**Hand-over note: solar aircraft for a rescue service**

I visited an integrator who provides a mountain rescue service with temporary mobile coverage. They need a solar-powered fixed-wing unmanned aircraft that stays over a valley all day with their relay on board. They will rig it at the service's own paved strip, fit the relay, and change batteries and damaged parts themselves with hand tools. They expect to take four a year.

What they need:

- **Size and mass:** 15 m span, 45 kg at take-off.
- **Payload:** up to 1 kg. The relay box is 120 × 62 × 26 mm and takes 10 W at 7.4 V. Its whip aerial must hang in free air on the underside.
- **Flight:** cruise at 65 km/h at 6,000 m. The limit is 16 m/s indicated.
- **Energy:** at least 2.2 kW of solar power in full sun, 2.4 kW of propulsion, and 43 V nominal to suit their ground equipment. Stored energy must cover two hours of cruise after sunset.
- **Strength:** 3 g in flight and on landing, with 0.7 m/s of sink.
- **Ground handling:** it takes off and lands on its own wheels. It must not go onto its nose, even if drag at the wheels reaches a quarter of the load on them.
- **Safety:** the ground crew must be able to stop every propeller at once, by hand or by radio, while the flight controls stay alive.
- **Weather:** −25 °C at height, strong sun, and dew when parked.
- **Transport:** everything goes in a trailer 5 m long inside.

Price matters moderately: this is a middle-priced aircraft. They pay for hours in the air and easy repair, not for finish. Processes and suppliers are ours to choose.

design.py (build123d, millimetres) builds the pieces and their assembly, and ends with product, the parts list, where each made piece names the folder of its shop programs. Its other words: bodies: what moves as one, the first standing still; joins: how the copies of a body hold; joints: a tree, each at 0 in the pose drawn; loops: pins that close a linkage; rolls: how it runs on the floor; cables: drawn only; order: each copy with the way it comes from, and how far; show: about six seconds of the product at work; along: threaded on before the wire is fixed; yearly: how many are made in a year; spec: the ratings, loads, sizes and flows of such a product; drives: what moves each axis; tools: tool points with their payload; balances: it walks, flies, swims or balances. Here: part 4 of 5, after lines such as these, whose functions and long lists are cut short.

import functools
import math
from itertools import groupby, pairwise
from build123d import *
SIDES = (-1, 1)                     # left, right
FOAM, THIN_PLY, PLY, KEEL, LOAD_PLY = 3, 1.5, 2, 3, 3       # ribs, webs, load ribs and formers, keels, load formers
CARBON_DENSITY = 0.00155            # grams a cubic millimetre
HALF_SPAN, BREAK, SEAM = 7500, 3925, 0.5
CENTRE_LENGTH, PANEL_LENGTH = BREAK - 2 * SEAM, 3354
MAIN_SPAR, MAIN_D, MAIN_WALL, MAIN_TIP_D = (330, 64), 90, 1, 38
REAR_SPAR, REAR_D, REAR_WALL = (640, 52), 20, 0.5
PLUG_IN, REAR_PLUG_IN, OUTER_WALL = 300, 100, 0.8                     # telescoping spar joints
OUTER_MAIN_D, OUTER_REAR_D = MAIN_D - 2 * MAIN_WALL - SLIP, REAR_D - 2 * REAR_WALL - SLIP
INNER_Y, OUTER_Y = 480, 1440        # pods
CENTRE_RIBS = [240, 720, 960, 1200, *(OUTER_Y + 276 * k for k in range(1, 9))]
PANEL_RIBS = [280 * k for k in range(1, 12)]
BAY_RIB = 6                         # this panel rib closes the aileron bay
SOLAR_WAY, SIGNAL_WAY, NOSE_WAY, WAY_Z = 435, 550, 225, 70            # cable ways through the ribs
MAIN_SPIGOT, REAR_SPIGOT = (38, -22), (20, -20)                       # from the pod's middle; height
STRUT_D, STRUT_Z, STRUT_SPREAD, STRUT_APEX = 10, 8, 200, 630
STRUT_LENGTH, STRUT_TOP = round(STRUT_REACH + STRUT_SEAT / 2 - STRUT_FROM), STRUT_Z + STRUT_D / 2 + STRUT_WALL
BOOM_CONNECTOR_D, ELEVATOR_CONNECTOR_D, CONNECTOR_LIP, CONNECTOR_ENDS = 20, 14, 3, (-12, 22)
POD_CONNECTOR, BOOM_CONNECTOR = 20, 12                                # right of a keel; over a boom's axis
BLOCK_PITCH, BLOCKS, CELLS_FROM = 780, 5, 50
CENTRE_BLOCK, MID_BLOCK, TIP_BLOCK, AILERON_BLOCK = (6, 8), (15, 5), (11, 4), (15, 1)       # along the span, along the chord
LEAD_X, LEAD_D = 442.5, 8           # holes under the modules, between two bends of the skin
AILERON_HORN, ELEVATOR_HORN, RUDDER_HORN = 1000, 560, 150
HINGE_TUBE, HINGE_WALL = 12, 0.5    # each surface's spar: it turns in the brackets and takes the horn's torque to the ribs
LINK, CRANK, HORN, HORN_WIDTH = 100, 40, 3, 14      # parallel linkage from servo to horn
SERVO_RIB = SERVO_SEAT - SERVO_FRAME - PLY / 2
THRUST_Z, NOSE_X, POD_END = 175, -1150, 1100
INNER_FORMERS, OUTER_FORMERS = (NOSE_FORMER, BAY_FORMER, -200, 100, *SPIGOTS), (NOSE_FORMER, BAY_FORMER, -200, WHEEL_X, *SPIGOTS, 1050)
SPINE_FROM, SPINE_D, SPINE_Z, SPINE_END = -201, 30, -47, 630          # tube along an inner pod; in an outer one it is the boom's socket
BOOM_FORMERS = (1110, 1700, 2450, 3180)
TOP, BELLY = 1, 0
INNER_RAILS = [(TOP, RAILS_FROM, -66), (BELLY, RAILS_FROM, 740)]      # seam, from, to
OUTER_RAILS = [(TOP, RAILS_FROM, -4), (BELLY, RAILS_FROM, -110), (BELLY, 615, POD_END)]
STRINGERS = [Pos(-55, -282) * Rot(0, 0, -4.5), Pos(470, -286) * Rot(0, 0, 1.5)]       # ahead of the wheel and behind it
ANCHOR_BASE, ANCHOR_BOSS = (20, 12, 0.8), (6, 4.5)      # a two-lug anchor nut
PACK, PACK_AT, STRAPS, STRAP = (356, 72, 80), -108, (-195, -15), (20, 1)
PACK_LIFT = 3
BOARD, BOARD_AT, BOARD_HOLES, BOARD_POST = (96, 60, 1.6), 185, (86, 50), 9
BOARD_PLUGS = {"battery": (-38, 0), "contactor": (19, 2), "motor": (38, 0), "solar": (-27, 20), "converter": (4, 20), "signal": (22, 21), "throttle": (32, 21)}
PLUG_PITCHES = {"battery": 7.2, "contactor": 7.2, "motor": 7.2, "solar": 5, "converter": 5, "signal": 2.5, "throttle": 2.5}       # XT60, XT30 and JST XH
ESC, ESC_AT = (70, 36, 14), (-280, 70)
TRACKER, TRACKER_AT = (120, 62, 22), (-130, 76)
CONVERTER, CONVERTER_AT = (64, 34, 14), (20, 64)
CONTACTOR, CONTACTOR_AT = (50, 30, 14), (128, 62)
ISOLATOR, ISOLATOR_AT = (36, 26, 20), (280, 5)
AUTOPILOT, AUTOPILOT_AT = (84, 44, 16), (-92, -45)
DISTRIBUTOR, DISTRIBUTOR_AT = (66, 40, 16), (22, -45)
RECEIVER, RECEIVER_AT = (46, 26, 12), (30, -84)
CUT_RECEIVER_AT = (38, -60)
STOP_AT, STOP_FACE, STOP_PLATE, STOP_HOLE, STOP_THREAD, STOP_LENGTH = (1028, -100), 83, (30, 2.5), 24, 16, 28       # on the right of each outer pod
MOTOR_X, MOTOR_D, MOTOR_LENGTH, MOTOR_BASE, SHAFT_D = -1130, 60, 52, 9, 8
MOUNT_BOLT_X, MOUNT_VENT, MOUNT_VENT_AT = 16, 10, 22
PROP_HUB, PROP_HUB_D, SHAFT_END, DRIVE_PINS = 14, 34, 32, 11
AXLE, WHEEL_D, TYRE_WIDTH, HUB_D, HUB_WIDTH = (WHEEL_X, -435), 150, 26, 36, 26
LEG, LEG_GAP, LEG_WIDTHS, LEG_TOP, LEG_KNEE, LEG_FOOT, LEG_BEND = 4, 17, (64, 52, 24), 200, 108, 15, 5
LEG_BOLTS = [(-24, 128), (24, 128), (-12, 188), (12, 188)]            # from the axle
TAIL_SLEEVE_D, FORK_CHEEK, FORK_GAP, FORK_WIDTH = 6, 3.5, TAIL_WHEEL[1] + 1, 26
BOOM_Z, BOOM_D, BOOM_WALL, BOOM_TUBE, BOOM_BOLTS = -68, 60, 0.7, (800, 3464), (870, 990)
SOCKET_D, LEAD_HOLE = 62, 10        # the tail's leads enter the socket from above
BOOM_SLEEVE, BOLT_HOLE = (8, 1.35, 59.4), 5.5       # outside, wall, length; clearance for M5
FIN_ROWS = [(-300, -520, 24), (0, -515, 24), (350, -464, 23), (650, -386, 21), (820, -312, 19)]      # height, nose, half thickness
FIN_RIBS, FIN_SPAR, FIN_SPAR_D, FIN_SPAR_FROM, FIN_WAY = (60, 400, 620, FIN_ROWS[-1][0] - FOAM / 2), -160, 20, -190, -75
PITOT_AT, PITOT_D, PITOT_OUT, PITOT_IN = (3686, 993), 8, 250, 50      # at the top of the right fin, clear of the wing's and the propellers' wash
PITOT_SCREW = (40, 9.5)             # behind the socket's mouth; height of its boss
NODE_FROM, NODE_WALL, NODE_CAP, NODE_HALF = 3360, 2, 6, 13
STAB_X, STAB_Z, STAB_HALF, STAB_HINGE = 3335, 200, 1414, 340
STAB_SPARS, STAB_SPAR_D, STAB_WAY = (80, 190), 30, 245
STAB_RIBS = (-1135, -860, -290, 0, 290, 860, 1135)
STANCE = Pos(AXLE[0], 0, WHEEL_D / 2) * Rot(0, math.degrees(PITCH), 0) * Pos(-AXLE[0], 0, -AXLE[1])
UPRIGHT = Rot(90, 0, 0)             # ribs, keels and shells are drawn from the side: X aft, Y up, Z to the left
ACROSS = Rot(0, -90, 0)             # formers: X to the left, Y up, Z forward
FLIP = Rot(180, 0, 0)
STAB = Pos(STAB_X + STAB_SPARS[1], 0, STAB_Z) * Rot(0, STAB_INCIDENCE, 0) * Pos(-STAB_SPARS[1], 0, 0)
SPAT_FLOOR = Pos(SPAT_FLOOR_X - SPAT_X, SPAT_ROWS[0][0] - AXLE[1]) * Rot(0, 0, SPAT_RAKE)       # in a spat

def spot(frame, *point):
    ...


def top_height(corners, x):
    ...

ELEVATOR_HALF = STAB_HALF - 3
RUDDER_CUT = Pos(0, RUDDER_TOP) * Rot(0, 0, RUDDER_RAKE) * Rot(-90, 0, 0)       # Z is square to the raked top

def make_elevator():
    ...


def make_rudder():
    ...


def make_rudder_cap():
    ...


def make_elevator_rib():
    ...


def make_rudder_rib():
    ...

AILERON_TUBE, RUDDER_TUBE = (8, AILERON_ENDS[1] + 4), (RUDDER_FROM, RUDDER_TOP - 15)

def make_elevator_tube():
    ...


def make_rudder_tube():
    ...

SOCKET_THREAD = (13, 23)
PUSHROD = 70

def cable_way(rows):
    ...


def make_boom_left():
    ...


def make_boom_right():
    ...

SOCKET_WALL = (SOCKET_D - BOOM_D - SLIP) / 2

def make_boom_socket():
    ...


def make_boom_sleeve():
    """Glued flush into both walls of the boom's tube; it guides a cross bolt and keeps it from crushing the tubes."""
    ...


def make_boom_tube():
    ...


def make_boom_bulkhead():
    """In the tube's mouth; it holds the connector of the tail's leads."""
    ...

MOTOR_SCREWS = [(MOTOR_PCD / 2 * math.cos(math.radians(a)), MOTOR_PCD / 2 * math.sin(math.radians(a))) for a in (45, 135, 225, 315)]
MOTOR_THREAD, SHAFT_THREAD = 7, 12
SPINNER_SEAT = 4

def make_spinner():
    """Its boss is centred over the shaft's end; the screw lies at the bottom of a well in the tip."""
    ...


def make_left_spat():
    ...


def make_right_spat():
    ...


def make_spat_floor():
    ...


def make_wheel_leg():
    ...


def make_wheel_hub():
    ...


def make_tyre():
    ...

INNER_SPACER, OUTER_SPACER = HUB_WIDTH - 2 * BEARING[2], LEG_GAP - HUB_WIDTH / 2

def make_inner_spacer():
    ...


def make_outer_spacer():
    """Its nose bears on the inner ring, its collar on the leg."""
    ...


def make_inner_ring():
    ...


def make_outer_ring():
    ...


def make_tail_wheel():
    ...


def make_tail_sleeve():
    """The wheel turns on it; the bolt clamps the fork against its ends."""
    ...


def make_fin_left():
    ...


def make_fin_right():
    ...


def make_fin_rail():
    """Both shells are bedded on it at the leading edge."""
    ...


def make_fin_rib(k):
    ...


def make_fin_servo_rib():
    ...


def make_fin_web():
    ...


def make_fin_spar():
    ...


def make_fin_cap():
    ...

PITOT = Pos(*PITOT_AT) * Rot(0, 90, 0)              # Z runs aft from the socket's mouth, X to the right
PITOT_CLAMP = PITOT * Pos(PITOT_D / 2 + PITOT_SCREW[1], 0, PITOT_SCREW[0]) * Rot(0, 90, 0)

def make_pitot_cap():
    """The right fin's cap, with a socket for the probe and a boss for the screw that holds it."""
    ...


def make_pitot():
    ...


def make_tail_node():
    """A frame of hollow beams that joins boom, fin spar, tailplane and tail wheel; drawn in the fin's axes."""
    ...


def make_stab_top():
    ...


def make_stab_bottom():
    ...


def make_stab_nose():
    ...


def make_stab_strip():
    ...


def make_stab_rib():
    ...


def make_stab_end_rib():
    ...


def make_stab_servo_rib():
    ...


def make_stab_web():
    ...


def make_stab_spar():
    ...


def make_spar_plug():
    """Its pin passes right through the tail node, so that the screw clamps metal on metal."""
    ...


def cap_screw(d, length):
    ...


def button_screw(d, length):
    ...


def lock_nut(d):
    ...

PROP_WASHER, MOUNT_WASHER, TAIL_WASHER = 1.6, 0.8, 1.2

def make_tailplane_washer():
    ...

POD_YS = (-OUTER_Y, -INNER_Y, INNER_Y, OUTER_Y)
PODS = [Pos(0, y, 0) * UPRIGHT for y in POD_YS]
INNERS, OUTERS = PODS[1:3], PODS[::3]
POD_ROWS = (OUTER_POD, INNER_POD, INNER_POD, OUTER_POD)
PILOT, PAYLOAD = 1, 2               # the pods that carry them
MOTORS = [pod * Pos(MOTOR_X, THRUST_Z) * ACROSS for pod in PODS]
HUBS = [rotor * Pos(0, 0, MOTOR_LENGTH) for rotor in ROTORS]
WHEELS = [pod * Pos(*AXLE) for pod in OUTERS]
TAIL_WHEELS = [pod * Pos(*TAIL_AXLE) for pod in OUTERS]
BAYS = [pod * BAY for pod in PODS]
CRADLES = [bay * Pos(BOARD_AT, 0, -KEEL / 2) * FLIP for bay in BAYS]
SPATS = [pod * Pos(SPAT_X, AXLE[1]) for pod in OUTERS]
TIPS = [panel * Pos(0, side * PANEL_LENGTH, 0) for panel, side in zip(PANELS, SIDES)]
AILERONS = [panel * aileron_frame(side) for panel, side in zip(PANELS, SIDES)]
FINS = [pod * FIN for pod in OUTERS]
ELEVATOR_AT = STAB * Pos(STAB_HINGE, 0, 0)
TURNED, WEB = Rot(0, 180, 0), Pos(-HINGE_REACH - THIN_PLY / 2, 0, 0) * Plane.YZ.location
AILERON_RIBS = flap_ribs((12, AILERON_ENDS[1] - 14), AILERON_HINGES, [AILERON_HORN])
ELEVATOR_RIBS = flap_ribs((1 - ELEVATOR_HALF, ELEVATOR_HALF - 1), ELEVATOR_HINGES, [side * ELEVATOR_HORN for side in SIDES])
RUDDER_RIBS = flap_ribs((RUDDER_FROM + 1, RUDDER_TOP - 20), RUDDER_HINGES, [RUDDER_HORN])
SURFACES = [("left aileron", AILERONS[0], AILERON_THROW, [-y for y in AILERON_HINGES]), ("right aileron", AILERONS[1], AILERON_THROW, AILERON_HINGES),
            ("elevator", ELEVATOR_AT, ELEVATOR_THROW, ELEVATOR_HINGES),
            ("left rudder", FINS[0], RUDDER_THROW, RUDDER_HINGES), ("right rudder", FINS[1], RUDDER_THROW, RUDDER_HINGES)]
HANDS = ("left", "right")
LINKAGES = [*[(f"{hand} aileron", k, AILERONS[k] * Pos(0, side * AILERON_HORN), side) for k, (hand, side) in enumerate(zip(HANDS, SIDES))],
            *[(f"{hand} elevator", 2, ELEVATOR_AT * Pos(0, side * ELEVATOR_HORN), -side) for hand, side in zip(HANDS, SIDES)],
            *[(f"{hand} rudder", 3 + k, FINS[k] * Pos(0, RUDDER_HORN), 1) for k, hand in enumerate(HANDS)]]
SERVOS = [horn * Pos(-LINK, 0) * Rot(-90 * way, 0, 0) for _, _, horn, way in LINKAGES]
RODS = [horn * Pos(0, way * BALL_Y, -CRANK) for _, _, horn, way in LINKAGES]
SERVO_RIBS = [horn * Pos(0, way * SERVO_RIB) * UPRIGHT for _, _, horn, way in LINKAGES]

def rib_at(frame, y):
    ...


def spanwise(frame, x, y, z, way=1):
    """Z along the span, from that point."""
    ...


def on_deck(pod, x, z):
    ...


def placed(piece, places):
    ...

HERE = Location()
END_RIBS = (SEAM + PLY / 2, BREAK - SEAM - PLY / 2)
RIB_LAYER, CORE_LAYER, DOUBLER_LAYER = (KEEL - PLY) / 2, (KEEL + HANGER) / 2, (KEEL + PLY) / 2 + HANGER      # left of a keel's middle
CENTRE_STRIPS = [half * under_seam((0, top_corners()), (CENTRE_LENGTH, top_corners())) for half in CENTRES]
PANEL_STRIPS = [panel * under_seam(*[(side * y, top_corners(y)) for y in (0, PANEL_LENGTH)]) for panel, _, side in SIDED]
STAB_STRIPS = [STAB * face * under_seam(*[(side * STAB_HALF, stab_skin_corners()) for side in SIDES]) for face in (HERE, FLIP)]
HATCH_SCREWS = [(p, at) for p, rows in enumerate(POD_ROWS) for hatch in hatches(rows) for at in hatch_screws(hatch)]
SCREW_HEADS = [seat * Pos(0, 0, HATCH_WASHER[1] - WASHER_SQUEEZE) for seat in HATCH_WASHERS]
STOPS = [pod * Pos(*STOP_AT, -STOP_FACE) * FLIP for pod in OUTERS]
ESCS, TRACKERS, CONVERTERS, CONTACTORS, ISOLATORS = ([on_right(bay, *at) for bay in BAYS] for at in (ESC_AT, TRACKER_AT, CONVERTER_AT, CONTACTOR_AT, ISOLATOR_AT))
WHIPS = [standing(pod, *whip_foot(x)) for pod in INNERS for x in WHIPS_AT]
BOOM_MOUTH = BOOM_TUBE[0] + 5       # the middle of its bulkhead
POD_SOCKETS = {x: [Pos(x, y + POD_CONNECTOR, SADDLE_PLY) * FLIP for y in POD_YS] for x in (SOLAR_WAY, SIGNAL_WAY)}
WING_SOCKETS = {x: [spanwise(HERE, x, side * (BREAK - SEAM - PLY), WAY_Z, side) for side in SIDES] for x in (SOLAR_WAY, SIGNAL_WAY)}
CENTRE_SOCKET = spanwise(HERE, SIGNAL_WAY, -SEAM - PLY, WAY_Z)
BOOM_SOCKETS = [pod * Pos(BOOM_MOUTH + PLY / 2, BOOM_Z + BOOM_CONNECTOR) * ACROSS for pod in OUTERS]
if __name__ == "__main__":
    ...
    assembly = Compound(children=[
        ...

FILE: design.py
        *placed(make_spinner(), HUBS),  # Spinner
        *placed(cap_screw(4, 12), [hub * Pos(0, 0, SHAFT_END + SPINNER_SEAT) for hub in HUBS]),  # Spinner screw
        *placed(make_wheel_leg(), [wheel * turn for wheel in WHEELS for turn in (HERE, TURNED)]),  # Wheel leg
        *placed(button_screw(5, 20), [wheel * Pos(*bolt, KEEL / 2 + LEG) for wheel in WHEELS for bolt in LEG_BOLTS]),  # Leg screw
        *placed(lock_nut(5), [wheel * Pos(*bolt, -KEEL / 2 - LEG) * FLIP for wheel in WHEELS for bolt in LEG_BOLTS]),  # Leg nut
        *placed(make_wheel_hub(), WHEELS),  # Wheel hub
        *placed(make_tyre(), WHEELS),  # Tyre
        *placed(make_inner_ring(), [wheel * turn * Pos(0, 0, INNER_SPACER / 2) for wheel in WHEELS for turn in (HERE, TURNED)]),  # Bearing inner ring
        *placed(make_outer_ring(), [wheel * turn * Pos(0, 0, INNER_SPACER / 2) for wheel in WHEELS for turn in (HERE, TURNED)]),  # Bearing outer ring
        *placed(make_inner_spacer(), [wheel * Pos(0, 0, -INNER_SPACER / 2) for wheel in WHEELS]),  # Inner spacer
        *placed(make_outer_spacer(), [wheel * turn * Pos(0, 0, HUB_WIDTH / 2) for wheel in WHEELS for turn in (HERE, TURNED)]),  # Outer spacer
        *placed(cap_screw(8, 55), [wheel * Pos(0, 0, LEG_GAP + LEG) for wheel in WHEELS]),  # Axle bolt
        *placed(lock_nut(8), [wheel * TURNED * Pos(0, 0, LEG_GAP + LEG) for wheel in WHEELS]),  # Axle nut
        *placed(make_left_spat(), SPATS),  # Left wheel spat
        *placed(make_right_spat(), SPATS),  # Right wheel spat
        *placed(make_spat_floor(), [spat * SPAT_FLOOR * Pos(0, FOAM / 2) * UPRIGHT for spat in SPATS]),  # Spat floor
        *placed(make_boom_socket(), [pod * Pos(SPINE_FROM, BOOM_Z) * Rot(0, 90, 0) for pod in OUTERS]),  # Boom socket
        *placed(make_boom_tube(), [pod * Pos(BOOM_TUBE[0], BOOM_Z) * Rot(0, 90, 0) for pod in OUTERS]),  # Boom tube
        *placed(make_boom_sleeve(), [pod * Pos(x, BOOM_Z, -BOOM_SLEEVE[2] / 2) for pod in OUTERS for x in BOOM_BOLTS]),  # Boom sleeve
        *placed(make_boom_bulkhead(), [pod * Pos(BOOM_MOUTH, BOOM_Z) * ACROSS for pod in OUTERS]),  # Boom bulkhead
        *placed(cap_screw(5, 70), [pod * Pos(x, BOOM_Z, SOCKET_D / 2) for pod in OUTERS for x in BOOM_BOLTS]),  # Boom bolt
        *placed(lock_nut(5), [pod * Pos(x, BOOM_Z, -SOCKET_D / 2) * FLIP for pod in OUTERS for x in BOOM_BOLTS]),  # Boom nut
        *placed(make_boom_left(), OUTERS),  # Boom left shell
        *placed(make_boom_right(), OUTERS),  # Boom right shell
        *placed(make_tail_node(), FINS),  # Tail node
        *placed(make_tail_wheel(), TAIL_WHEELS),  # Tail wheel
        *placed(make_tail_sleeve(), [wheel * Pos(0, 0, -FORK_GAP / 2) for wheel in TAIL_WHEELS]),  # Tail axle sleeve
        *placed(cap_screw(4, 30), [wheel * Pos(0, 0, FORK_GAP / 2 + FORK_CHEEK) for wheel in TAIL_WHEELS]),  # Tail axle
        *placed(lock_nut(4), [wheel * TURNED * Pos(0, 0, FORK_GAP / 2 + FORK_CHEEK) for wheel in TAIL_WHEELS]),  # Tail axle nut
        *placed(make_fin_spar(), [spanwise(fin, FIN_SPAR, FIN_SPAR_FROM, 0) for fin in FINS]),  # Fin spar
        *placed(make_fin_rib(0), [rib_at(fin, FIN_RIBS[0]) for fin in FINS]),  # Fin rib A
        *placed(make_fin_rib(1), [rib_at(fin, FIN_RIBS[1]) for fin in FINS]),  # Fin rib B
        *placed(make_fin_rib(2), [rib_at(fin, FIN_RIBS[2]) for fin in FINS]),  # Fin rib C
        *placed(make_fin_rib(3), [rib_at(fin, FIN_RIBS[3]) for fin in FINS]),  # Fin rib D
        *placed(make_fin_servo_rib(), SERVO_RIBS[4:]),  # Fin servo rib
        *placed(make_fin_web(), [fin * WEB for fin in FINS]),  # Fin web
        *placed(make_fin_rail(), FINS),  # Fin rail
        *placed(make_fin_left(), FINS),  # Fin left shell
        *placed(make_fin_right(), FINS),  # Fin right shell
        *placed(make_fin_cap(), FINS[:1]),  # Fin cap
        *placed(make_pitot_cap(), FINS[1:]),  # Pitot fin cap
        *placed(make_pitot(), [OUTERS[1] * PITOT]),  # Pitot probe
        *placed(button_screw(3, 16), [OUTERS[1] * PITOT_CLAMP]),  # Pitot screw
        *placed(make_rudder(), FINS),  # Rudder
        *placed(make_rudder_rib(), [rib_at(fin, y) for fin in FINS for y in RUDDER_RIBS]),  # Rudder rib
        *placed(make_rudder_cap(), [fin * RUDDER_CUT * Pos(0, 0, FOAM / 2) for fin in FINS]),  # Rudder cap
        *placed(make_rudder_tube(), [spanwise(fin, 0, RUDDER_TUBE[0], 0) for fin in FINS]),  # Rudder hinge tube
        *placed(make_stab_spar(), [spanwise(STAB, x, -STAB_HALF, 0) for x in STAB_SPARS]),  # Tailplane spar
        *placed(make_stab_rib(), [rib_at(STAB, y) for y in STAB_RIBS]),  # Tailplane rib
        *placed(make_stab_servo_rib(), [rib_at(STAB, side * (ELEVATOR_HORN - SERVO_RIB)) for side in SIDES]),  # Tailplane servo rib
        *placed(make_stab_end_rib(), [rib_at(STAB, side * (STAB_HALF - PLY / 2)) for side in SIDES]),  # Tailplane end rib
        *placed(make_stab_web(), [ELEVATOR_AT * WEB]),  # Tailplane web
        *placed(make_stab_strip(), STAB_STRIPS),  # Tailplane seam strip
        *placed(make_stab_nose(), [STAB]),  # Tailplane leading edge
        *placed(make_stab_top(), [STAB]),  # Tailplane top skin
        *placed(make_stab_bottom(), [STAB * FLIP]),  # Tailplane bottom skin
        *placed(make_spar_plug(), [spanwise(STAB, x, side * STAB_HALF, 0, side) for side in SIDES for x in STAB_SPARS]),  # Spar plug
        *placed(make_tailplane_washer(), [spanwise(STAB, x, side * (OUTER_Y + NODE_HALF), 0, side) for side in SIDES for x in STAB_SPARS]),  # Tailplane washer
        *placed(button_screw(5, 10), [spanwise(STAB, x, side * (OUTER_Y + NODE_HALF + TAIL_WASHER), 0, side) for side in SIDES for x in STAB_SPARS]),  # Tailplane screw
        *placed(make_elevator(), [ELEVATOR_AT]),  # Elevator
        *placed(make_elevator_rib(), [rib_at(ELEVATOR_AT, y) for y in ELEVATOR_RIBS]),  # Elevator rib
        *placed(make_elevator_tube(), [spanwise(ELEVATOR_AT, 0, -ELEVATOR_HALF, 0)]),  # Elevator hinge tube
    ])


# ================================================================ product

LETTERS = "ABCDEFGHIJK"
WHITE, SILVER, FRAME_GREY = "#f2f3f5 plastic", "#a9b6c6 plastic", "#d9dce0 plastic"
ALLOY, CARBON, CELLS = "aluminium 6061-T6", "#1c1c1e plastic", "#0e1019 plastic"


def made(material, finish, *names, **more):
    return {name: {"folder": name.lower().replace(" ", "_"), "material": material, "finish": finish, **more} for name in names}


def bought(what, finish, grams, material, **more):
    return {"bought": what, "finish": finish, "grams": grams, "material": material, **more}


def carbon_tube(d, wall, length, note=""):
    return bought(f"carbon fibre tube {d:g} x {wall:g} x {length:g}{note}", CARBON, round(math.pi * (d - wall) * wall * length * CARBON_DENSITY), "carbon fibre")


def solar_module(block):
    count = block[0] * block[1]
    return bought(f"flexible solar module, {count} cells of 125 mm with bypass diodes, {0.57 * count:.0f} V {3.3 * count:.0f} W", CELLS, round(7.6 * count), "laminated silicon")


def thread(d, pitch, start, end, male=False):
    return {"male": male, "d": d, "pitch": pitch, "from": list(start), "to": list(end)}


SERVO_NAME = "brushless servo 7.4 V 3.5 N m, 40 x 20, steel gears 250:1, ball-raced output, magnetic position sensor"
MOTOR_NAME = "brushless outrunner motor 44 V 600 W, 100 rpm/V, two ball bearings"
PROPELLER_BLUE = "#1f4396 plastic"
TORSION = ", half its plies at 45 degrees"
STOP_NAME = "latching emergency stop button 16 mm, normally closed, 24 V 3 A, with its nut"
PIECES = {
    **made("foam", FRAME_GREY, "Centre rib", *[f"Panel rib {c}" for c in LETTERS], *[f"Boom former {c}" for c in LETTERS[:4]], *[f"Fin rib {c}" for c in LETTERS[:4]], "Tailplane rib",
           "Load rib core", "Centre seam strip", "Panel seam strip", "Tailplane seam strip", "Inner top rail", "Inner belly rail", "Outer top rail", "Outer belly rail",
           "Outer rear rail", "Boom top rail", "Boom belly rail", "Fin rail"),
    **made("foam", WHITE, "Left centre leading edge", "Right centre leading edge", "Centre skin", "Left panel leading edge", "Right panel leading edge", "Left panel skin",
           "Right panel skin", "Left aileron", "Right aileron", "Tailplane leading edge", "Rudder cap", "Spat floor"),
    **made("foam", SILVER, "Tailplane top skin", "Tailplane bottom skin"),
    **made("foam", "#c4cad3 plastic", "Elevator", "Rudder"),
    **made("PET", WHITE, "Centre covering", "Panel covering"),
    **made("PET", WHITE, "Wing servo cover", folder="servo_cover"),
    **made("PET", SILVER, "Tail servo cover", folder="servo_cover"),
    **made("plywood", "plywood", "End rib", "Load rib", "Load rib doubler", "Saddle plate", "Root rib", "Tip rib", "Aileron web", "Aileron servo rib", "Servo floor",
           "Aileron rib", "Inner keel", "Outer keel", "Keel stringer", "Former tie",
           *[f"Inner former {c}" for c in LETTERS[:len(INNER_FORMERS)]], *[f"Outer former {c}" for c in LETTERS[:len(OUTER_FORMERS)]],
           "Spar bulkhead", "Boom bulkhead", "Inner battery tray", "Outer battery tray", "Avionics deck", "Fin servo rib", "Fin web", "Rudder rib",
           "Tailplane servo rib", "Tailplane end rib", "Tailplane web", "Elevator rib"),
    **made("spruce", "spruce", "Centre trailing edge", "Panel trailing edge"),
    **made("ASA", WHITE, "Inner pod left shell", "Inner pod right shell", "Outer pod left shell", "Outer pod right shell", "Inner hatch", "Outer hatch", "Avionics hatch",
           "Left wheel spat", "Right wheel spat", "Boom left shell", "Boom right shell"),
    **made("ASA", SILVER, "Fin left shell", "Fin right shell"),
    **made("PA12", WHITE, "Left tip front", "Left tip rear", "Right tip front", "Right tip rear", "Fin cap", "Pitot fin cap", "Hinge bracket", "Servo frame", "Board cradle", "Tail node",
           "Main sway bracket", "Rear sway bracket", "Strut node", "Left strut saddle", "Right strut saddle", "Stop bracket"),
    **made("PA12", "#1b1d21 plastic", "Spinner"),
    **made(ALLOY, "aluminium", "Main hanger", "Rear hanger", "Hanger plate", "Lock bar", "Lock plate", "Wheel hub", "Inner spacer", "Outer spacer", "Spar plug", "Control horn"),
    **made(ALLOY, "black anodised aluminium", "Motor mount"),
    **made("aluminium 5052-H32", "aluminium", "Wheel leg"),
    **made("FR4", "green", "Power board"),
    "Centre spar": carbon_tube(MAIN_D, MAIN_WALL, CENTRE_LENGTH, TORSION),
    "Centre rear spar": carbon_tube(REAR_D, REAR_WALL, CENTRE_LENGTH),
    "Spar joiner": carbon_tube(OUTER_MAIN_D, MAIN_WALL, 2 * PLUG_IN),
    "Rear joiner": carbon_tube(OUTER_REAR_D, MAIN_WALL, 2 * REAR_PLUG_IN),
    "Panel spar": bought(f"tapered carbon fibre tube {OUTER_MAIN_D:g} to {MAIN_TIP_D} x {OUTER_WALL} x {PANEL_LENGTH + PLUG_IN}{TORSION}", CARBON, 935, "carbon fibre"),
    "Panel rear spar": carbon_tube(OUTER_REAR_D, REAR_WALL, PANEL_LENGTH + REAR_PLUG_IN),
    "Aileron hinge tube": carbon_tube(HINGE_TUBE, HINGE_WALL, AILERON_TUBE[1] - AILERON_TUBE[0], TORSION),
    "Elevator hinge tube": carbon_tube(HINGE_TUBE, HINGE_WALL, 2 * ELEVATOR_HALF, TORSION),
    "Rudder hinge tube": carbon_tube(HINGE_TUBE, HINGE_WALL, RUDDER_TUBE[1] - RUDDER_TUBE[0], TORSION),
    "Drag strut": carbon_tube(STRUT_D, REAR_WALL, STRUT_LENGTH),

    "Boom socket": carbon_tube(SOCKET_D, SOCKET_WALL, POD_END - SPINE_FROM, ", notched and cross-drilled in one jig with the boom"),
    "Pod spine": carbon_tube(SPINE_D, REAR_WALL, SPINE_END - SPINE_FROM),
    "Boom tube": carbon_tube(BOOM_D, BOOM_WALL, BOOM_TUBE[1] - BOOM_TUBE[0], ", notched and cross-drilled"),
    "Fin spar": carbon_tube(FIN_SPAR_D, REAR_WALL, FIN_ROWS[-1][0] - FIN_SPAR_FROM),
    "Tailplane spar": carbon_tube(STAB_SPAR_D, REAR_WALL, 2 * STAB_HALF),
    "Centre solar module": solar_module(CENTRE_BLOCK),
    **{f"{hand} mid solar module": solar_module(MID_BLOCK) for hand in ("Left", "Right")},
    **{f"{hand} tip solar module": solar_module(TIP_BLOCK) for hand in ("Left", "Right")},
    "Aileron solar module": solar_module(AILERON_BLOCK),
    "Battery pack": bought("lithium-ion battery pack 43 V 850 Wh, 12S6P 18650 cells, with protection board, thermistor and heater foil", "#2456a6 plastic", 3550, "lithium-ion cells"),
    "Battery strap": bought("hook-and-loop strap 20 mm", "black fabric", 5, "fabric", flexible=True),
    "Motor controller": bought("sensorless brushless motor controller 60 V 40 A with current limit and telemetry", "#17181b plastic", 48, "aluminium"),
    "Motor contactor": bought("solid-state contactor 60 V 40 A, normally open, with precharge and a 7.4 V input", "#17181b plastic", 25, "aluminium"),
    "Solar tracker": bought("buck-boost solar power point tracker 80 V 15 A in, 50 V out, 650 W, with fan and reverse-current blocking", "#30343b plastic", 200, "aluminium"),
    "Array isolator": bought("two-pole DC isolator switch 100 V 16 A", "#17181b plastic", 25, "PA6"),
    "Converter": bought("DC converter 60 V to 7.4 V 20 A", "#a3261f plastic", 45, "aluminium"),
    "Power distributor": bought("servo power distributor 7.4 V 20 A, two inputs through ideal diodes, ten outputs with a 5 A electronic fuse each", "#30343b plastic", 30, "ABS"),
    "Autopilot": bought("autopilot 7.4 V 3 W with inertial unit, barometer and 5 V regulator", "#e0761c plastic", 70, "ABS"),
    "Telemetry radio": bought("telemetry radio 433 MHz 5 V 1 W", "#17181b plastic", 22, "ABS"),
    "Radio receiver": bought("remote-control receiver 2.4 GHz 5 V", "#17181b plastic", 14, "ABS"),
    "Stop receiver": bought("radio emergency stop receiver 868 MHz 7.4 V with a stop loop input and a switched output", "#17181b plastic", 14, "ABS"),
    "Stop button": bought(STOP_NAME, "#c0281e plastic", 12, "PA6", threads=[thread(STOP_THREAD, 1, (0, 0, -10), (0, 0, 0), True)]),
    "Stop button nut": bought(STOP_NAME, "black plastic", 1, "PA6", threads=[thread(STOP_THREAD, 1, (0, 0, 0), (0, 0, -3))]),
    "Satellite receiver": bought("satellite positioning receiver 5 V with patch antenna", "#17181b plastic", 16, "ABS"),
    "Relay payload": bought("mobile network relay 7.4 V 10 W", "#767b84 plastic", 230, "aluminium"),
    "Telemetry aerial": bought("whip aerial 433 MHz", "#17181b plastic", 6, "ABS"),
    "Receiver aerial": bought("whip aerial 2.4 GHz", "#17181b plastic", 4, "ABS"),
    "Band aerial": bought("whip aerial 700 to 960 MHz", "#17181b plastic", 4, "ABS"),
    "Pitot probe": bought("pitot-static probe with digital airspeed sensor 5 V", "#4a4d52 plastic", 16, "aluminium",
                          threads=[thread(3, 0.5, *[(way * PITOT_D / 2, 0, PITOT_SCREW[0]) for way in (1, -1)])]),
    "Landing lamp": bought("LED landing lamp 7.4 V 2 W", "#4a4d52 plastic", 6, "aluminium"),
    "Solar connector": bought("touch-proof keyed connector with latch, 4 ways, 100 V 10 A", "black plastic", 9, "PA6"),
    "Signal connector": bought("keyed connector with latch, 55 ways of 5 A and 2 of 23 A", "black plastic", 20, "PA6"),
    "Boom connector": bought("keyed connector with latch, 37 ways", "black plastic", 12, "PA6"),
    "Elevator connector": bought("keyed connector with latch, 3 ways of 5 A", "black plastic", 5, "PA6"),
    "Anchor nut": bought("bonded two-lug anchor nut M3, self-locking", "aluminium", 0.7, "aluminium", threads=[thread(3, 0.5, (0, 0, 0), (0, 0, -ANCHOR_BOSS[1]))]),
    "Hatch washer": bought("EPDM rubber washer 3 x 8 x 1", "black rubber", 0.05, "rubber"),
    "Servo": bought(SERVO_NAME, "#17181b plastic", 62, "aluminium"),
    "Servo arm": bought(SERVO_NAME, "aluminium", 8, "aluminium"),
    "Ball stud": bought("ball link M3", "steel", 1, "steel", threads=[thread(3, 0.5, (0, 0, HORN / 2), (0, 0, HORN / 2 - 8), True)]),
    "Ball socket": bought("ball link M3", "black plastic", 1, "PA6", threads=[thread(3, 0.5, (SOCKET_THREAD[1], 0, 0), (SOCKET_THREAD[0], 0, 0))]),
    "Motor stator": bought(MOTOR_NAME, "#26282c plastic", 190, "aluminium", threads=[thread(4, 0.7, (x, y, 0), (x, y, MOTOR_THREAD + 1)) for x, y in MOTOR_SCREWS]),
    "Motor rotor": bought(MOTOR_NAME, "#1b1d21 plastic", 110, "steel",
                          threads=[thread(8, 1.25, (0, 0, MOTOR_LENGTH + SHAFT_END), (0, 0, MOTOR_LENGTH + PROP_HUB), True),
                                   thread(4, 0.7, (0, 0, MOTOR_LENGTH + SHAFT_END), (0, 0, MOTOR_LENGTH + SHAFT_END - SHAFT_THREAD))]),
    "Right-hand propeller": bought("carbon propeller 22 x 14 in, right-hand, bore 8", PROPELLER_BLUE, 62, "carbon fibre"),
    "Left-hand propeller": bought("carbon propeller 22 x 14 in, left-hand, bore 8", PROPELLER_BLUE, 62, "carbon fibre"),
    "Tyre": bought("foam rubber tyre 150 x 26, bore 36", "black rubber", 90, "foam rubber"),
    "Tail wheel": bought("tail wheel 60 x 16 with nylon hub, bore 6", "black rubber", 18, "PA6"),
    "Tail axle sleeve": bought("spacer sleeve 6 x 4.2 x 17", "steel", 2, "stainless steel"),
    "Boom sleeve": bought("spacer sleeve 8 x 5.3 x 59.4", "aluminium", 4, "aluminium"),
    "Tailplane washer": bought("large washer 5.3 x 15 x 1.2", "steel", 1.5, "steel"),
    # Screws that go into tapped metal get threadlocker; all others have a lock nut or cut their own thread
    **{name: {"bought": size} for name, size in {
        "Bearing inner ring": "BEARING 698", "Bearing outer ring": "BEARING 698", "Pushrod": f"ROD M3x{PUSHROD}", "Lock screw": "ISO7380 M4x12", "Servo screw": "TAPPING 2.9x9.5",
        "Board screw": "TAPPING 2.9x9.5", "Pitot screw": "ISO7380 M3x16", "Stud nut": "ISO10511 M3", "Hatch screw": "ISO7380 M3x6", "Hanger screw": "ISO7380 M5x10",
        "Mount screw": "ISO7380 M4x8", "Motor screw": "ISO4762 M4x10", "Propeller washer": "ISO7089 M8", "Propeller nut": "ISO7040 M8", "Spinner screw": "ISO4762 M4x12",
        "Leg screw": "ISO7380 M5x20", "Leg nut": "ISO7040 M5", "Axle bolt": "ISO4762 M8x55", "Axle nut": "ISO7040 M8", "Boom bolt": "ISO4762 M5x70", "Boom nut": "ISO7040 M5",
        "Tail axle": "ISO4762 M4x30", "Tail axle nut": "ISO10511 M4", "Tailplane screw": "ISO7380 M5x10", "Jam nut": "ISO4032 M3", "Mount washer": "ISO7089 M4"}.items()},
}


def one(name, k=0):
    return f"{name}-{k + 1}"


def some(name, count, k=0):
    """The k-th run of so many copies."""
    return [one(name, k * count + i) for i in range(count)]


def lettered(name, count, k, each=1):
    return [copy for letter in LETTERS[:count] for copy in some(f"{name} {letter}", each, k)]


def point(frame, *at):
    return [round(v, 3) for v in spot(STANCE * frame, *at)]


def heading(frame, *way):
    return [round(v, 6) for v in (spot(STANCE * frame, *way) - spot(STANCE * frame, 0, 0, 0)).normalized()]


BODIES, JOINS, JOINTS, LOOPS, DRIVES = {"frame": []}, [], [], [], []
AFT, FORE, RIGHT, LEFT, ABOVE, BELOW = (1, 0, 0), (-1, 0, 0), (0, 1, 0), (0, -1, 0), (0, 0, 1), (0, 0, -1)


def bond(copies, *onto, how="glue"):
    JOINS.extend([copy, other, how] for copy in ([copies] if isinstance(copies, str) else copies) for other in onto)


def put(copies, way=None, travel=100, frame=HERE):
    step = {"put": [copies] if isinstance(copies, str) else copies}
    return step if way is None else {**step, "from": heading(frame, *way), "travel": travel}


def group(name, *members):
    return {"group": name, "steps": list(members)}


def hinge(name, on, frame, axis, copies, throw=None):
    BODIES[name] = copies
    JOINTS.append({"name": name, "type": "hinge", "on": on, "moves": name, "at": point(frame, 0, 0, 0), "axis": heading(frame, *axis), **({"range": [-throw, throw]} if throw else {})})


def brackets(k):
    first = sum(len(surface[3]) for surface in SURFACES[:k])
    return [one("Hinge bracket", first + i) for i in range(len(SURFACES[k][3]))]


def servo_steps(k, rib):
    """The servo goes into its frame, the frame onto a rib that is still loose."""
    bond(one("Servo frame", k), rib)
    return [group(f"servo rib {k + 1}", put(rib), put(one("Servo frame", k), ABOVE, 30, SERVOS[k]),
                  put([one("Servo", k), one("Servo arm", k)], ABOVE, 60, SERVOS[k]), put(some("Servo screw", 4, k), ABOVE, 20, SERVOS[k]))]


def surface_steps(k, skin, ribs, rib_ys, hinge_tube, web, covered, entry, extras=()):
    """Builds a control surface, hangs it on its brackets and links it to its servos. covered: the skin over them. entry: the end that the tube goes in at."""
    name, frame, throw, _ = SURFACES[k]
    links = [i for i, linkage in enumerate(LINKAGES) if linkage[1] == k]
    horns = [one("Control horn", i) for i in links]
    hinge(name, "frame", frame, RIGHT, [skin, *ribs, hinge_tube, *horns, *[copy for copy, _ in extras], *[one(n, 2 * i + 1) for i in links for n in ("Ball stud", "Stud nut")]], throw)
    bond(ribs, skin)
    bond([*ribs, *horns], hinge_tube)           # with thin epoxy, on the bench; the brackets' eyes are waxed
    bond(brackets(k), web)
    bond([copy for copy, _ in extras], skin)
    span = round(abs(rib_ys[-1] - rib_ys[0])) + 300
    order = [group(name, put(skin), put(ribs, entry, span, frame), put(horns, FORE, 90, frame), put(brackets(k), FORE, 60, frame), put(hinge_tube, entry, span, frame),
                   *[put(copy, way, 40, frame) for copy, way in extras]), put("@" + name, AFT, 100, frame)]
    for i, horn in zip(links, horns):
        link, _, at, _ = LINKAGES[i]
        horn_y = spot(frame.inverse() * at, 0, 0, 0).Y
        bond(horn, *[rib for rib, y in zip(ribs, rib_ys) if abs(y - horn_y) < HORN])
        studs, sockets, jams = (some(n, 2, i) for n in ("Ball stud", "Ball socket", "Jam nut"))
        cover = one("Wing servo cover", i) if i < 2 else one("Tail servo cover", i - 2)
        bond(cover, covered)            # taped on
        hinge(f"{link} servo", "frame", at * Pos(-LINK, 0), RIGHT, [one("Servo arm", i), studs[0], one("Stud nut", 2 * i)], throw)
        hinge(f"{link} pushrod", f"{link} servo", RODS[i] * Pos(-LINK, 0), RIGHT, [one("Pushrod", i), *sockets, *jams])
        LOOPS.append({"between": [f"{link} pushrod", name], "at": point(RODS[i], 0, 0, 0), "axis": heading(frame, *RIGHT)})
        DRIVES.append({"joint": f"{link} servo", "by": [one("Servo", i), one("Servo arm", i)], "rated": 2.5, "peak": 3.5, "speed": 300})
        order += [put(cover, BELOW, 40, frame),
                  group(f"{link} pushrod", put(one("Pushrod", i)), put(jams[0], FORE, 20, frame), put(jams[1], AFT, 20, frame),
                        put([sockets[0], studs[0]], FORE, 20, frame), put([sockets[1], studs[1]], AFT, 20, frame)),
                  put(f"@{link} pushrod", ABOVE, 20, SERVOS[i]), put(some("Stud nut", 2, i), BELOW, 10, SERVOS[i])]
    return order


def connectors(k):
    return [one("Solar connector", k), one("Signal connector", k)]


def drag_struts(k):
    """Laid in from below, round an outer pod's load rib."""
    node, struts, saddles = one("Strut node", k), some("Drag strut", 2, k), [one(f"{hand} strut saddle", k) for hand in ("Left", "Right")]
    bond(node, *struts, *some("Rear sway bracket", 2, 3 * k), one("Saddle plate", 3 * k), one("Load rib", 3 * k))
    for strut, seat in zip(struts, saddles):
        bond(seat, strut, one("Centre spar", k))
    return [put([node, *saddles], BELOW, 60), put(struts, BELOW, 60)]


def centre_half(k):
    side, hand = SIDES[k], ("Left", "Right")[k]
    spar, rear, skin, film, edge, strip = (one(f"Centre {n}", k) for n in ("spar", "rear spar", "skin", "covering", "trailing edge", "seam strip"))
    nose, ribs, ends = one(f"{hand} centre leading edge"), some("Centre rib", len(CENTRE_RIBS), k), some("End rib", 2, k)
    bars, modules = [one("Lock bar", 2 + k), one("Lock bar", 1 + 3 * k)], some("Centre solar module", BLOCKS, k)
    pods = (1 + k, 3 * k)
    bond([*ribs, *ends, *[one("Load rib", p) for p in pods]], spar, rear, skin, nose, strip, film)
    bond(edge, skin, film)
    bond(strip, skin, nose)
    bond(nose, film)
    bond(modules, skin)
    for bar, end in zip(bars, ends):
        bond(bar, end)
    bond(connectors(4 + k), ends[1])
    frames, plates = [(side * y, [rib]) for y, rib in zip([*CENTRE_RIBS, *END_RIBS], ribs + ends)], []
    for p in pods:
        rib, core, doubler, main_hanger, rear_hanger, saddle_plate = (one(n, p) for n in ("Load rib", "Load rib core", "Load rib doubler", "Main hanger", "Rear hanger", "Saddle plate"))
        bond([main_hanger, core, rear_hanger], rib, doubler)
        bond(spar, main_hanger, doubler)
        bond(rear, rear_hanger, doubler)
        bond(doubler, skin)
        bond(saddle_plate, rib, core, doubler, main_hanger, rear_hanger, film, *connectors(p))
        frames += [(POD_YS[p] - layer, copies) for layer, copies in ((RIB_LAYER, [rib]), (CORE_LAYER, [main_hanger, rear_hanger]), (CORE_LAYER, [core]), (DOUBLER_LAYER, [doubler]))]
        for name, onto, (out, _) in (("Main sway bracket", spar, MAIN_SPIGOT), ("Rear sway bracket", rear, REAR_SPIGOT)):
            bond(some(name, 2, p), onto, saddle_plate)
            frames += [(POD_YS[p] + way * out, [copy]) for way, copy in zip(SIDES, some(name, 2, p))]
        plates += [group(f"saddle plate {p + 1}", put(saddle_plate), put(connectors(p), ABOVE, 30)), put(f"@saddle plate {p + 1}", BELOW, 80)]
    threaded = [put(copies, (0, side, 0), round(BREAK - abs(y)) + 50) for y, copies in sorted(frames, key=lambda frame: abs(frame[0]))]
    extra = []
    if side < 0:
        bond("Landing lamp-1", ribs[0])
        bond("Signal connector-7", ends[0])
        bond("Spar joiner-1", spar)
        bond("Rear joiner-1", rear)
        bond(some("Spar bulkhead", 3), "Spar joiner-1")
        extra = [put("Landing lamp-1", FORE, 60), put("Signal connector-7", LEFT, 40), put(["Spar joiner-1", "Rear joiner-1"], RIGHT, PLUG_IN + 20),
                 *[put(copy, RIGHT, 2 * PLUG_IN + 20) for copy in some("Spar bulkhead", 3)]]
    return group(f"{hand.lower()} centre wing", put([spar, rear]), *threaded, *drag_struts(k), *plates, put(bars, BELOW, 30), put(connectors(4 + k), (0, -side, 0), 40),
                 put(edge, AFT, 30), put(strip, ABOVE, 30, CENTRE_STRIPS[k]), put(nose, FORE, 200), *extra, put(skin, ABOVE, 150), put(modules, ABOVE, 150), put(film, BELOW, 80))


def panel(k):
    side, hand, frame = SIDES[k], ("Left", "Right")[k], AILERONS[k]
    spar, rear, film, edge, web, servo_rib, root, tip = (one(n, k) for n in ("Panel spar", "Panel rear spar", "Panel covering", "Panel trailing edge", "Aileron web", "Aileron servo rib", "Root rib", "Tip rib"))
    nose, skin, tip_front, tip_rear = (one(f"{hand} {n}") for n in ("panel leading edge", "panel skin", "tip front", "tip rear"))
    ribs, modules, bar, out = [root, *lettered("Panel rib", len(PANEL_RIBS), k), tip], [one(f"{hand} {n} solar module") for n in ("mid", "tip")], one("Lock bar", 5 * k), (0, side, 0)
    strip, floor, inboard = one("Panel seam strip", k), one("Servo floor", k), 1 + sum(y < AILERON_HORN for y in PANEL_RIBS)
    bond(ribs, spar, rear, skin, nose, strip, film)
    bond([edge, web], skin, film)
    bond(strip, skin, nose)
    bond(nose, film)
    bond(web, *ribs[:BAY_RIB + 2])
    bond(servo_rib, rear, skin, web, floor)
    bond(floor, web, film)
    bond(modules, skin)
    bond(bar, root)
    bond([tip_front, tip_rear], tip)
    bond(tip_front, tip_rear)
    bulkheads = [one("Spar bulkhead", 3 + 2 * k + i) for i in range(2)]
    bond(bulkheads, spar)
    return group(f"{hand.lower()} panel", put([spar, rear]), *[put(copy, (0, -side, 0), PLUG_IN + 20) for copy in bulkheads],
                 put(ribs[:inboard], out, PANEL_LENGTH + 50), *servo_steps(k, servo_rib), put(f"@servo rib {k + 1}", out, PANEL_LENGTH), put(ribs[inboard:], out, PANEL_LENGTH),
                 put(bar, BELOW, 30), put(web, AFT, 30, frame), put(floor, BELOW, 60, frame), put(edge, AFT, 30, frame), put(strip, ABOVE, 30, PANEL_STRIPS[k]),
                 put(nose, FORE, 250), put(skin, ABOVE, 150), put(modules, ABOVE, 150), put(film, BELOW, 80),
                 put(tip_front, out, 50), put(tip_rear, out, 50),
                 *surface_steps(k, one(f"{hand} aileron"), some("Aileron rib", len(AILERON_RIBS), k), [side * y for y in AILERON_RIBS], one("Aileron hinge tube", k), web, film,
                                (0, -side, 0), [(one("Aileron solar module", k), ABOVE)]))


def main_wheel(k):
    hub, tyre, legs = one("Wheel hub", k), one("Tyre", k), some("Wheel leg", 2, k)
    inner, outer, spacers = (some(n, 2, k) for n in ("Bearing inner ring", "Bearing outer ring", "Outer spacer"))
    hinge(f"{HANDS[k]} main wheel", "frame", WHEELS[k], BELOW, [hub, tyre, *outer])
    bond(tyre, hub)
    bond(outer, hub, how="press")
    return [put(legs[0], LEFT, 40), put(legs[1], RIGHT, 40), put(some("Leg screw", len(LEG_BOLTS), k), LEFT, 30), put(some("Leg nut", len(LEG_BOLTS), k), RIGHT, 20),
            group(f"{HANDS[k]} wheel", put(hub), put([inner[0], outer[0]], LEFT, 20), put(one("Inner spacer", k), RIGHT, 30), put([inner[1], outer[1]], RIGHT, 20), put(tyre, LEFT, 40)),
            put(f"@{HANDS[k]} wheel", BELOW, 160), put(spacers, BELOW, 100), put(one("Axle bolt", k), LEFT, 60), put(one("Axle nut", k), RIGHT, 20)]


def hatch_fasteners(p):
    return [i for i, (on, _) in enumerate(HATCH_SCREWS) if on == p]


def avionics(p, keel, spine_tube, formers):
    """An inner pod's deck and what lies on it."""
    deck, gnss = one("Avionics deck", p - 1), one("Satellite receiver", p - 1)
    units = [one(n) for n in (("Autopilot", "Power distributor", "Telemetry radio", "Radio receiver") if p == PILOT else ("Relay payload", "Stop receiver"))]
    bond(deck, spine_tube, *formers)
    bond(units, deck)               # on hook-and-loop pads
    bond(gnss, keel)
    return [put(deck, RIGHT, 80), put(units, RIGHT, 60), put(gnss, ABOVE, 30)]


def stop_button(k, former):
    bracket = one("Stop bracket", k)
    bond(bracket, former)
    return [group(f"{HANDS[k]} stop", put(bracket), put(one("Stop button", k), RIGHT, 40), put(one("Stop button nut", k), LEFT, 40)), put(f"@{HANDS[k]} stop", RIGHT, 60)]


def pod(p):
    outer = p in (0, 3)
    kind, k = ("Outer", p // 3) if outer else ("Inner", p - 1)
    keel, left, right = (one(f"{kind} {n}", k) for n in ("keel", "pod left shell", "pod right shell"))
    stations, seams = (OUTER_FORMERS, OUTER_RAILS) if outer else (INNER_FORMERS, INNER_RAILS)
    formers, trays = lettered(f"{kind} former", len(stations), k, 2), some(f"{kind} battery tray", 2, k)
    rails = [one(f"{kind} {n} rail", k) for n in ("top", "belly", "rear")[:len(seams)]]
    cradle, backbone, plates = one("Board cradle", p), one("Boom socket" if outer else "Pod spine", k), some("Hanger plate", 2, p)
    units = [*[one(n, p) for n in ("Motor controller", "Motor contactor", "Solar tracker", "Array isolator")], *[one("Converter", k)] * (not outer)]
    aerials = {PILOT: ["Telemetry aerial-1", "Receiver aerial-1"], PAYLOAD: some("Band aerial", 2)}.get(p, [])
    anchors = [one("Anchor nut", i) for i in hatch_fasteners(p)]
    stringers = some("Keel stringer", len(STRINGERS), k) if outer else []
    bond([*formers, backbone, *trays, *rails, *stringers, cradle, *plates, *aerials], keel)       # formers, trays and spine with fillets of glass tape
    bond(units, keel)               # on hook-and-loop pads
    bond(formers[4:], backbone)
    for i, shell in enumerate((left, right)):
        bond([*formers[i::2], *rails, trays[i]], shell)
        bond(trays[i], formers[2 + i], formers[4 + i])
    bond(left, right)
    bond(anchors, right)
    order = [put(keel), put(backbone, AFT, POD_END - SPINE_FROM + 20) if outer else put(backbone, LEFT, 60), put(plates, RIGHT, 20), put(stringers if outer else aerials, LEFT, 20),
             *[put(copy, ABOVE if seam == TOP else BELOW, 200) for copy, (seam, _, _) in zip(rails, seams)], *(main_wheel(k) if outer else []),
             put(formers[::2], LEFT, 60), put(formers[1::2], RIGHT, 60), put(trays[0], LEFT, 100), put(trays[1], RIGHT, 100),
             put([cradle, *units], RIGHT, 60), put(one("Power board", p), RIGHT, 40), put(some("Board screw", 4, p), RIGHT, 20),
             group(f"motor {p + 1}", put(one("Motor mount", p)), put([one("Motor stator", p), one("Motor rotor", p)], FORE, 30), put(some("Motor screw", 4, p), AFT, 30)),
             put(f"@motor {p + 1}", FORE, 60), put(some("Mount washer", 2, p), RIGHT, 20), put(some("Mount screw", 2, p), RIGHT, 20)]
    if outer:
        spats, floor = [one(f"{hand} wheel spat", k) for hand in ("Left", "Right")], one("Spat floor", k)
        ties = some("Former tie", 2, k)
        bond(ties, *some("Outer former D", 2, k))
        bond(floor, keel, *spats)
        bond(*spats)
        order += [put(ties, LEFT, 100), *stop_button(k, formers[-1]), put(floor, BELOW, 60), put(spats[0], LEFT, 100), put(spats[1], RIGHT, 100)]
    else:
        order += avionics(p, keel, backbone, formers[5:8:2])
    return group(f"pod {p + 1}", *order, put(left, LEFT, 120), group(f"right shell {p + 1}", put(right), put(anchors, LEFT, 100)), put(f"@right shell {p + 1}", RIGHT, 120))


def boom(k):
    hand, frame = HANDS[k], FINS[k]
    boom_tube, bulkhead, node, spar, web, servo_rib, nose_rail = (one(n, k) for n in ("Boom tube", "Boom bulkhead", "Tail node", "Fin spar", "Fin web", "Fin servo rib", "Fin rail"))
    formers, ribs, rails = lettered("Boom former", len(BOOM_FORMERS), k), lettered("Fin rib", len(FIN_RIBS), k), [one(f"Boom {n} rail", k) for n in ("top", "belly")]
    shells, fin = [one(f"Boom {n} shell", k) for n in HANDS], [one(f"Fin {n} shell", k) for n in HANDS]
    cap, connector = one(("Fin cap", "Pitot fin cap")[k]), one("Boom connector", k)
    bond(formers, *rails, *shells)
    bond([formers[0], bulkhead, *some("Boom sleeve", 2, k)], boom_tube)
    bond(connector, bulkhead)
    bond(node, boom_tube, spar)
    bond([*ribs, servo_rib], spar, web, *fin)
    bond([*ribs[:-1], servo_rib], nose_rail)
    bond([web, nose_rail], *fin)
    bond(rails, *shells)
    bond(*shells)
    bond(*fin)
    bond(cap, ribs[-1])
    hinge(f"{hand} tail wheel", "frame", TAIL_WHEELS[k], BELOW, [one("Tail wheel", k)])
    return group(f"{hand} boom", put(boom_tube), put(some("Boom sleeve", 2, k), LEFT, 80),
                 group(f"{hand} boom bulkhead", put(bulkhead), put(connector, AFT, 30)), put(f"@{hand} boom bulkhead", FORE, 30), put(formers, AFT, 2400), put(node, AFT, 130),
                 group(f"{hand} tail wheel", put(one("Tail wheel", k)), put(one("Tail axle sleeve", k), LEFT, 30)), put(f"@{hand} tail wheel", BELOW, 80), put(one("Tail axle", k), LEFT, 40),
                 put(one("Tail axle nut", k), RIGHT, 20), put(spar, RIGHT, 210, frame), put(ribs[0], RIGHT, 850, frame), *servo_steps(4 + k, servo_rib),
                 put(f"@servo rib {5 + k}", RIGHT, 760, frame), put(ribs[1:], RIGHT, 450, frame), put(web, AFT, 40, frame), put(nose_rail, FORE, 40, frame),
                 put(rails[0], ABOVE, 40), put(rails[1], BELOW, 40), put(fin[0], LEFT, 80), put(fin[1], RIGHT, 80),
                 put(cap, RIGHT, 30, frame), *[put("Pitot probe-1", FORE, PITOT_IN + 10), put("Pitot screw-1", RIGHT, 20)] * k, put(shells[0], LEFT, 100), put(shells[1], RIGHT, 100),
                 *surface_steps(3 + k, one("Rudder", k), some("Rudder rib", len(RUDDER_RIBS), k), RUDDER_RIBS, one("Rudder hinge tube", k), web, fin[1], LEFT, [(one("Rudder cap", k), RIGHT)]))


def tailplane():
    spars, ribs, ends, servo_ribs = some("Tailplane spar", 2), some("Tailplane rib", len(STAB_RIBS)), some("Tailplane end rib", 2), some("Tailplane servo rib", 2)
    web, nose, top, bottom = (one(f"Tailplane {n}") for n in ("web", "leading edge", "top skin", "bottom skin"))
    strips = some("Tailplane seam strip", 2)
    bond(ribs + ends + servo_ribs, *spars, *strips, web, nose, top, bottom)
    bond(web, top, bottom)
    for strip, skin in zip(strips, (top, bottom)):
        bond(strip, skin, nose)
    order = [put(spars), put(ribs[2:5], RIGHT, 1750)]
    for k, way in enumerate((LEFT, RIGHT)):
        plugs = some("Spar plug", 2, k)
        for plug, spar in zip(plugs, spars):
            bond(plug, spar)
        bond(one("Elevator connector", k), ends[k])
        order += [*servo_steps(2 + k, servo_ribs[k]), put(f"@servo rib {3 + k}", way, 900), put([*ribs[5 * k:5 * k + 2], ends[k]], way, 600),
                  put(one("Elevator connector", k), (RIGHT, LEFT)[k], 40), put(plugs, way, 20)]
    return group("tailplane", *order, put(web, AFT, 30, STAB), *[put(strip, ABOVE, 20, frame) for strip, frame in zip(strips, STAB_STRIPS)],
                 put(nose, FORE, 60, STAB), put(top, ABOVE, 50, STAB), put(bottom, BELOW, 60, STAB),
                 *surface_steps(2, "Elevator-1", some("Elevator rib", len(ELEVATOR_RIBS)), ELEVATOR_RIBS, "Elevator hinge tube-1", web, bottom, LEFT))


PROPELLERS = ("left outer propeller", "left inner propeller", "right inner propeller", "right outer propeller")


def rigging(p):
    """What is fitted to a pod before each flight. The pack is lifted a little in its bay, and comes out to the right."""
    kind, k = ("Outer", p // 3) if p in (0, 3) else ("Inner", p - 1)
    pack, straps, propeller = one("Battery pack", p), some("Battery strap", 2, p), one(("Right", "Left")[p // 2] + "-hand propeller", p % 2)
    nose = [propeller, *[one(n, p) for n in ("Propeller washer", "Propeller nut", "Spinner", "Spinner screw")]]
    bond(straps, pack, *some(f"{kind} battery tray", 2, k), how="tie")
    hinge(PROPELLERS[p], "frame", HUBS[p], ABOVE, [one("Motor rotor", p), *nose])
    DRIVES.append({"joint": PROPELLERS[p], "by": [one("Motor stator", p), one("Motor rotor", p)], "rated": 1.3, "peak": 2.4, "speed": 25200})
    return [{"put": [pack], "path": [[round(v * PACK_LIFT / 2, 3) for v in heading(BAYS[p], 0, 1, 0)], [0, 160, 0]]}, {"put": straps, "in_place": "wound"},
            put([one(f"{kind} hatch", k), *[one("Avionics hatch", k)] * (kind == "Inner")], RIGHT, 60),
            *[put(one(name, i), ABOVE, 15, SCREW_HEADS[i]) for i in hatch_fasteners(p) for name in ("Hatch washer", "Hatch screw")], *[put(copy, FORE, 110) for copy in nose]]


def lock(k):
    return [put(one("Lock plate", k), BELOW, 30), put(some("Lock screw", 4, k), BELOW, 20)]


ORDER = [centre_half(0), put("@left centre wing"), centre_half(1), put("@right centre wing", RIGHT, PLUG_IN + 50), *lock(1)]
for p in range(4):
    ORDER += [pod(p), {"put": [f"@pod {p + 1}"], "path": [[round(v * 30, 3) for v in heading(HERE, *FORE)], [round(v * 150, 3) for v in heading(HERE, *BELOW)]]},
              put(some("Hanger screw", 4, p), RIGHT, 110)]
ORDER += [group("tail", tailplane(), put("@tailplane"), boom(0), put("@left boom", LEFT, 100), boom(1), put("@right boom", RIGHT, 100),
                *[put(some(name, 2, k), way, 60) for name in ("Tailplane washer", "Tailplane screw") for k, way in enumerate((LEFT, RIGHT))]),
          put("@tail", AFT, 350), put(some("Boom bolt", 4), LEFT, 140), put(some("Boom nut", 4), RIGHT, 80),
          panel(0), put("@left panel", LEFT, PLUG_IN + 50), *lock(0), panel(1), put("@right panel", RIGHT, PLUG_IN + 50), *lock(2),
          *[step for p in range(4) for step in rigging(p)]]

# ---- Harness
RED, BLACK, GREY, YELLOW = "red silicone", "black silicone", "grey plastic", "yellow silicone"
POLES = ((1, RED), (-1, BLACK))


def via(frame, *points, body="frame"):
    return [(body, spot(STANCE * frame, *p)) for p in points]


def cable(d, finish, route):
    """Along straight runs, its corners rounded to four diameters."""
    ways = [(b - a).normalized() for (_, a), (_, b) in pairwise(route)]
    through = [(*route[0], ways[0])]
    for (_, a), (body, b), (_, c), before, after in zip(route, route[1:], route[2:], ways, ways[1:]):
        tangent = min(max(4 * d * math.tan(math.radians(before.get_angle(after)) / 2), d), 0.48 * (b - a).length, 0.48 * (c - b).length)
        through += [(body, b - before * tangent, before), (body, b + after * tangent, after)]
    return {"d": d, "finish": finish, "through": [[body, [round(v, 2) for v in at], [round(v, 4) for v in way]] for body, at, way in [*through, (*route[-1], ways[-1])]]}


def lead(d, finish, *runs):
    """One cable from each connector to the next."""
    return [cable(d, finish, list(route)) for wired, route in groupby((stop for run in runs for stop in run), key=bool) if wired]


def mated(socket, lane):
    """Into a connector's back, and out of its plug; None parts the lead. lane: its place beside the connector's axis."""
    back, front = CONNECTOR_ENDS
    return [*via(socket, (lane, 0, back - 14), (lane, 0, back)), None, *via(socket, (lane, 0, front), (lane, 0, front + 14))]


def plug(p, name, height, pole=0):
    """From a plug on a power board, out to that distance from the keel's middle."""
    x, y = BOARD_PLUGS[name]
    return via(CRADLES[p], (x, y + pole * PLUG_PITCHES[name] / 2, BOARD_POST + BOARD[2]), (x, y + pole * PLUG_PITCHES[name] / 2, height - KEEL / 2))


def in_bay(p, *points):
    return via(BAYS[p], *points)


def port(frame, size, end, up=0):
    """From a unit's front (-1) or rear (1) socket, a little way out."""
    return via(frame, *[(end * (size[0] / 2 + out), -up, size[2] / 2) for out in (2, 16)])


def deck_port(p, size, at, end, up=0):
    return port(on_deck(PODS[p], *at), size, end, up)


def from_bay(p, lane):
    """Aft from behind the power board, through the third former, and over the avionics."""
    return via(PODS[p], (-225, lane + 2, -34), (-170, lane + 2, -34), (10, lane - 12, -42))


def from_autopilot(lane):
    """Aft, over the distributor."""
    return [*deck_port(PILOT, AUTOPILOT, AUTOPILOT_AT, 1, lane), *via(PODS[PILOT], (-20, AUTOPILOT_AT[1] + lane, -39), (40, AUTOPILOT_AT[1] + lane, -39))]


def from_distributor(up):
    return deck_port(PILOT, DISTRIBUTOR, DISTRIBUTOR_AT, 1, up)


def to_wing(p, lane, x=SIGNAL_WAY):
    """From the plug over a pod, up to the wing's cable way."""
    return [*mated(POD_SOCKETS[x][p], lane)[::-1], *via(HERE, (x + lane, POD_YS[p] + POD_CONNECTOR, WAY_Z))]


def riser(p, lane, x=SIGNAL_WAY):
    """Aft through the formers' cable ways, and up into the wing."""
    y, z = cable_way(POD_ROWS[p])
    return [*via(PODS[p], (90, z + lane, -y), (x - 90, z + lane, -y), (x - 35 + lane, -36, -y + 6)), *to_wing(p, lane, x)]


def over_centre(a, b, lane):
    """Between the pods a and b."""
    return mated(CENTRE_SOCKET, lane)[::1 if a < b else -1] * (POD_YS[a] * POD_YS[b] < 0)


def pod_to_pod(a, b, lane):
    return [*riser(a, lane), *over_centre(a, b, lane), *riser(b, lane)[::-1]]

def pod_leads(p):
    pod, esc, tracker = PODS[p], functools.partial(port, ESCS[p], ESC), functools.partial(port, TRACKERS[p], TRACKER, 1)
    leads = [lead(2.5, YELLOW, esc(-1, dz), via(pod, (-920, 210 + dz, -MOUNT_VENT_AT), *[(MOTOR_X + dx, THRUST_Z + dz, -MOUNT_VENT_AT) for dx in (60, 0)])) for dz in (-2.7, 0, 2.7)]
    for pole, colour in POLES:
        leads += [lead(3.5, colour, in_bay(p, (PACK_AT + PACK[0] / 2, -3.6 * pole, -28), (100, -3.6 * pole, -28), (120, -3.6 * pole, -50)), plug(p, "battery", 50, pole)[::-1]),
                  lead(3.5, RED, plug(p, "contactor", 44, pole), in_bay(p, (200 + 3 * pole, 46 - 4 * pole, -22)), port(CONTACTORS[p], CONTACTOR, 1, 4 * pole)[::-1]),
                  lead(3.5, colour, plug(p, "motor", 52, pole), in_bay(p, (170, 46 - 2 * pole, -50), (-200, 48 - 2 * pole, -46)), esc(1, -4 * pole)[::-1]),
                  lead(3.5, colour, plug(p, "solar", 48, -pole), in_bay(p, (110, 56 - 2 * pole, -38), (-25, 58 - 2 * pole, -28)), tracker(-10 - 3 * pole)[::-1]),
                  lead(3, colour, port(ISOLATORS[p], ISOLATOR, -1, 3 * pole), in_bay(p, (240, 40, -30 - 2 * pole), (190, 76 + 2 * pole, -30), (-25, 80 + 2 * pole, -28)), tracker(10 + 3 * pole)[::-1])]
        if pod in INNERS:
            converter = functools.partial(port, CONVERTERS[p], CONVERTER, 1)
            lane = 1.6 * pole - 3
            leads += [lead(2, colour, plug(p, "converter", 42, pole), in_bay(p, (130, 44 - pole, -24), (90, 50 - pole, -22)), converter(-6 - 1.2 * pole)[::-1]),
                      lead(3, colour, converter(6 + 1.6 * pole), in_bay(p, (90, 68 + 1.6 * pole, -24), (230, 62 + 1.6 * pole, -28)), from_bay(p, lane),
                           *([pod_to_pod(p, PILOT, lane), from_distributor(lane - 5)[::-1]] if p == PAYLOAD else [via(pod, (80, lane - 20, -36)), from_distributor(lane + 11)[::-1]]))]
    leads.append(lead(2, GREY, plug(p, "throttle", 46), in_bay(p, (180, 54, -48), (-200, 56, -44)), esc(1, 9)[::-1]))
    signal = [*deck_port(p, AUTOPILOT, AUTOPILOT_AT, -1, 10), *from_bay(p, 3)[1::-1]] if p == PILOT else [*from_autopilot(4), *pod_to_pod(PILOT, p, 4), *from_bay(p, 4)[::-1]]
    leads.append(lead(3, GREY, signal, in_bay(p, (250, 30, -44)), plug(p, "signal", 38)[::-1]))
    enable = via(pod, (85, -30, -36)) if p == PAYLOAD else pod_to_pod(PAYLOAD, p, 6)
    leads.append(lead(2, GREY, deck_port(PAYLOAD, RECEIVER, CUT_RECEIVER_AT, 1, 6), enable, from_bay(p, 6)[::-1], in_bay(p, (230, 56, -24), (100, 56, -24)),
                      port(CONTACTORS[p], CONTACTOR, -1, -6)[::-1]))
    return leads


def solar_string(p, lane, first, second, outboard=0):
    """Two modules in series, from the isolator and back to it; so many of them lie beyond the wing's joint."""
    def feeder(pole):
        return [*port(ISOLATORS[p], ISOLATOR, 1, lane + 1.2 * pole), *from_bay(p, lane + 1.2 * pole), *riser(p, lane + 1.2 * pole, SOLAR_WAY)]

    def joint(pole):
        return mated(WING_SOCKETS[SOLAR_WAY][p // 2], lane + 1.2 * pole)

    return [lead(2, RED, feeder(-1), joint(-1) * (outboard == 2), first(-1)), lead(2, RED, first(1)[::-1], joint(-1) * (outboard == 1), second(-1)),
            lead(2, BLACK, feeder(1), joint(1) * (outboard > 0), second(1))]


def module_drop(frame, y, corners):
    """From the cable way to a module's terminals."""
    return lambda pole: via(frame, (LEAD_X + 1.2 * pole, y, WAY_Z + 2 * pole), (LEAD_X + 1.2 * pole, y, top_height(corners, LEAD_X)))
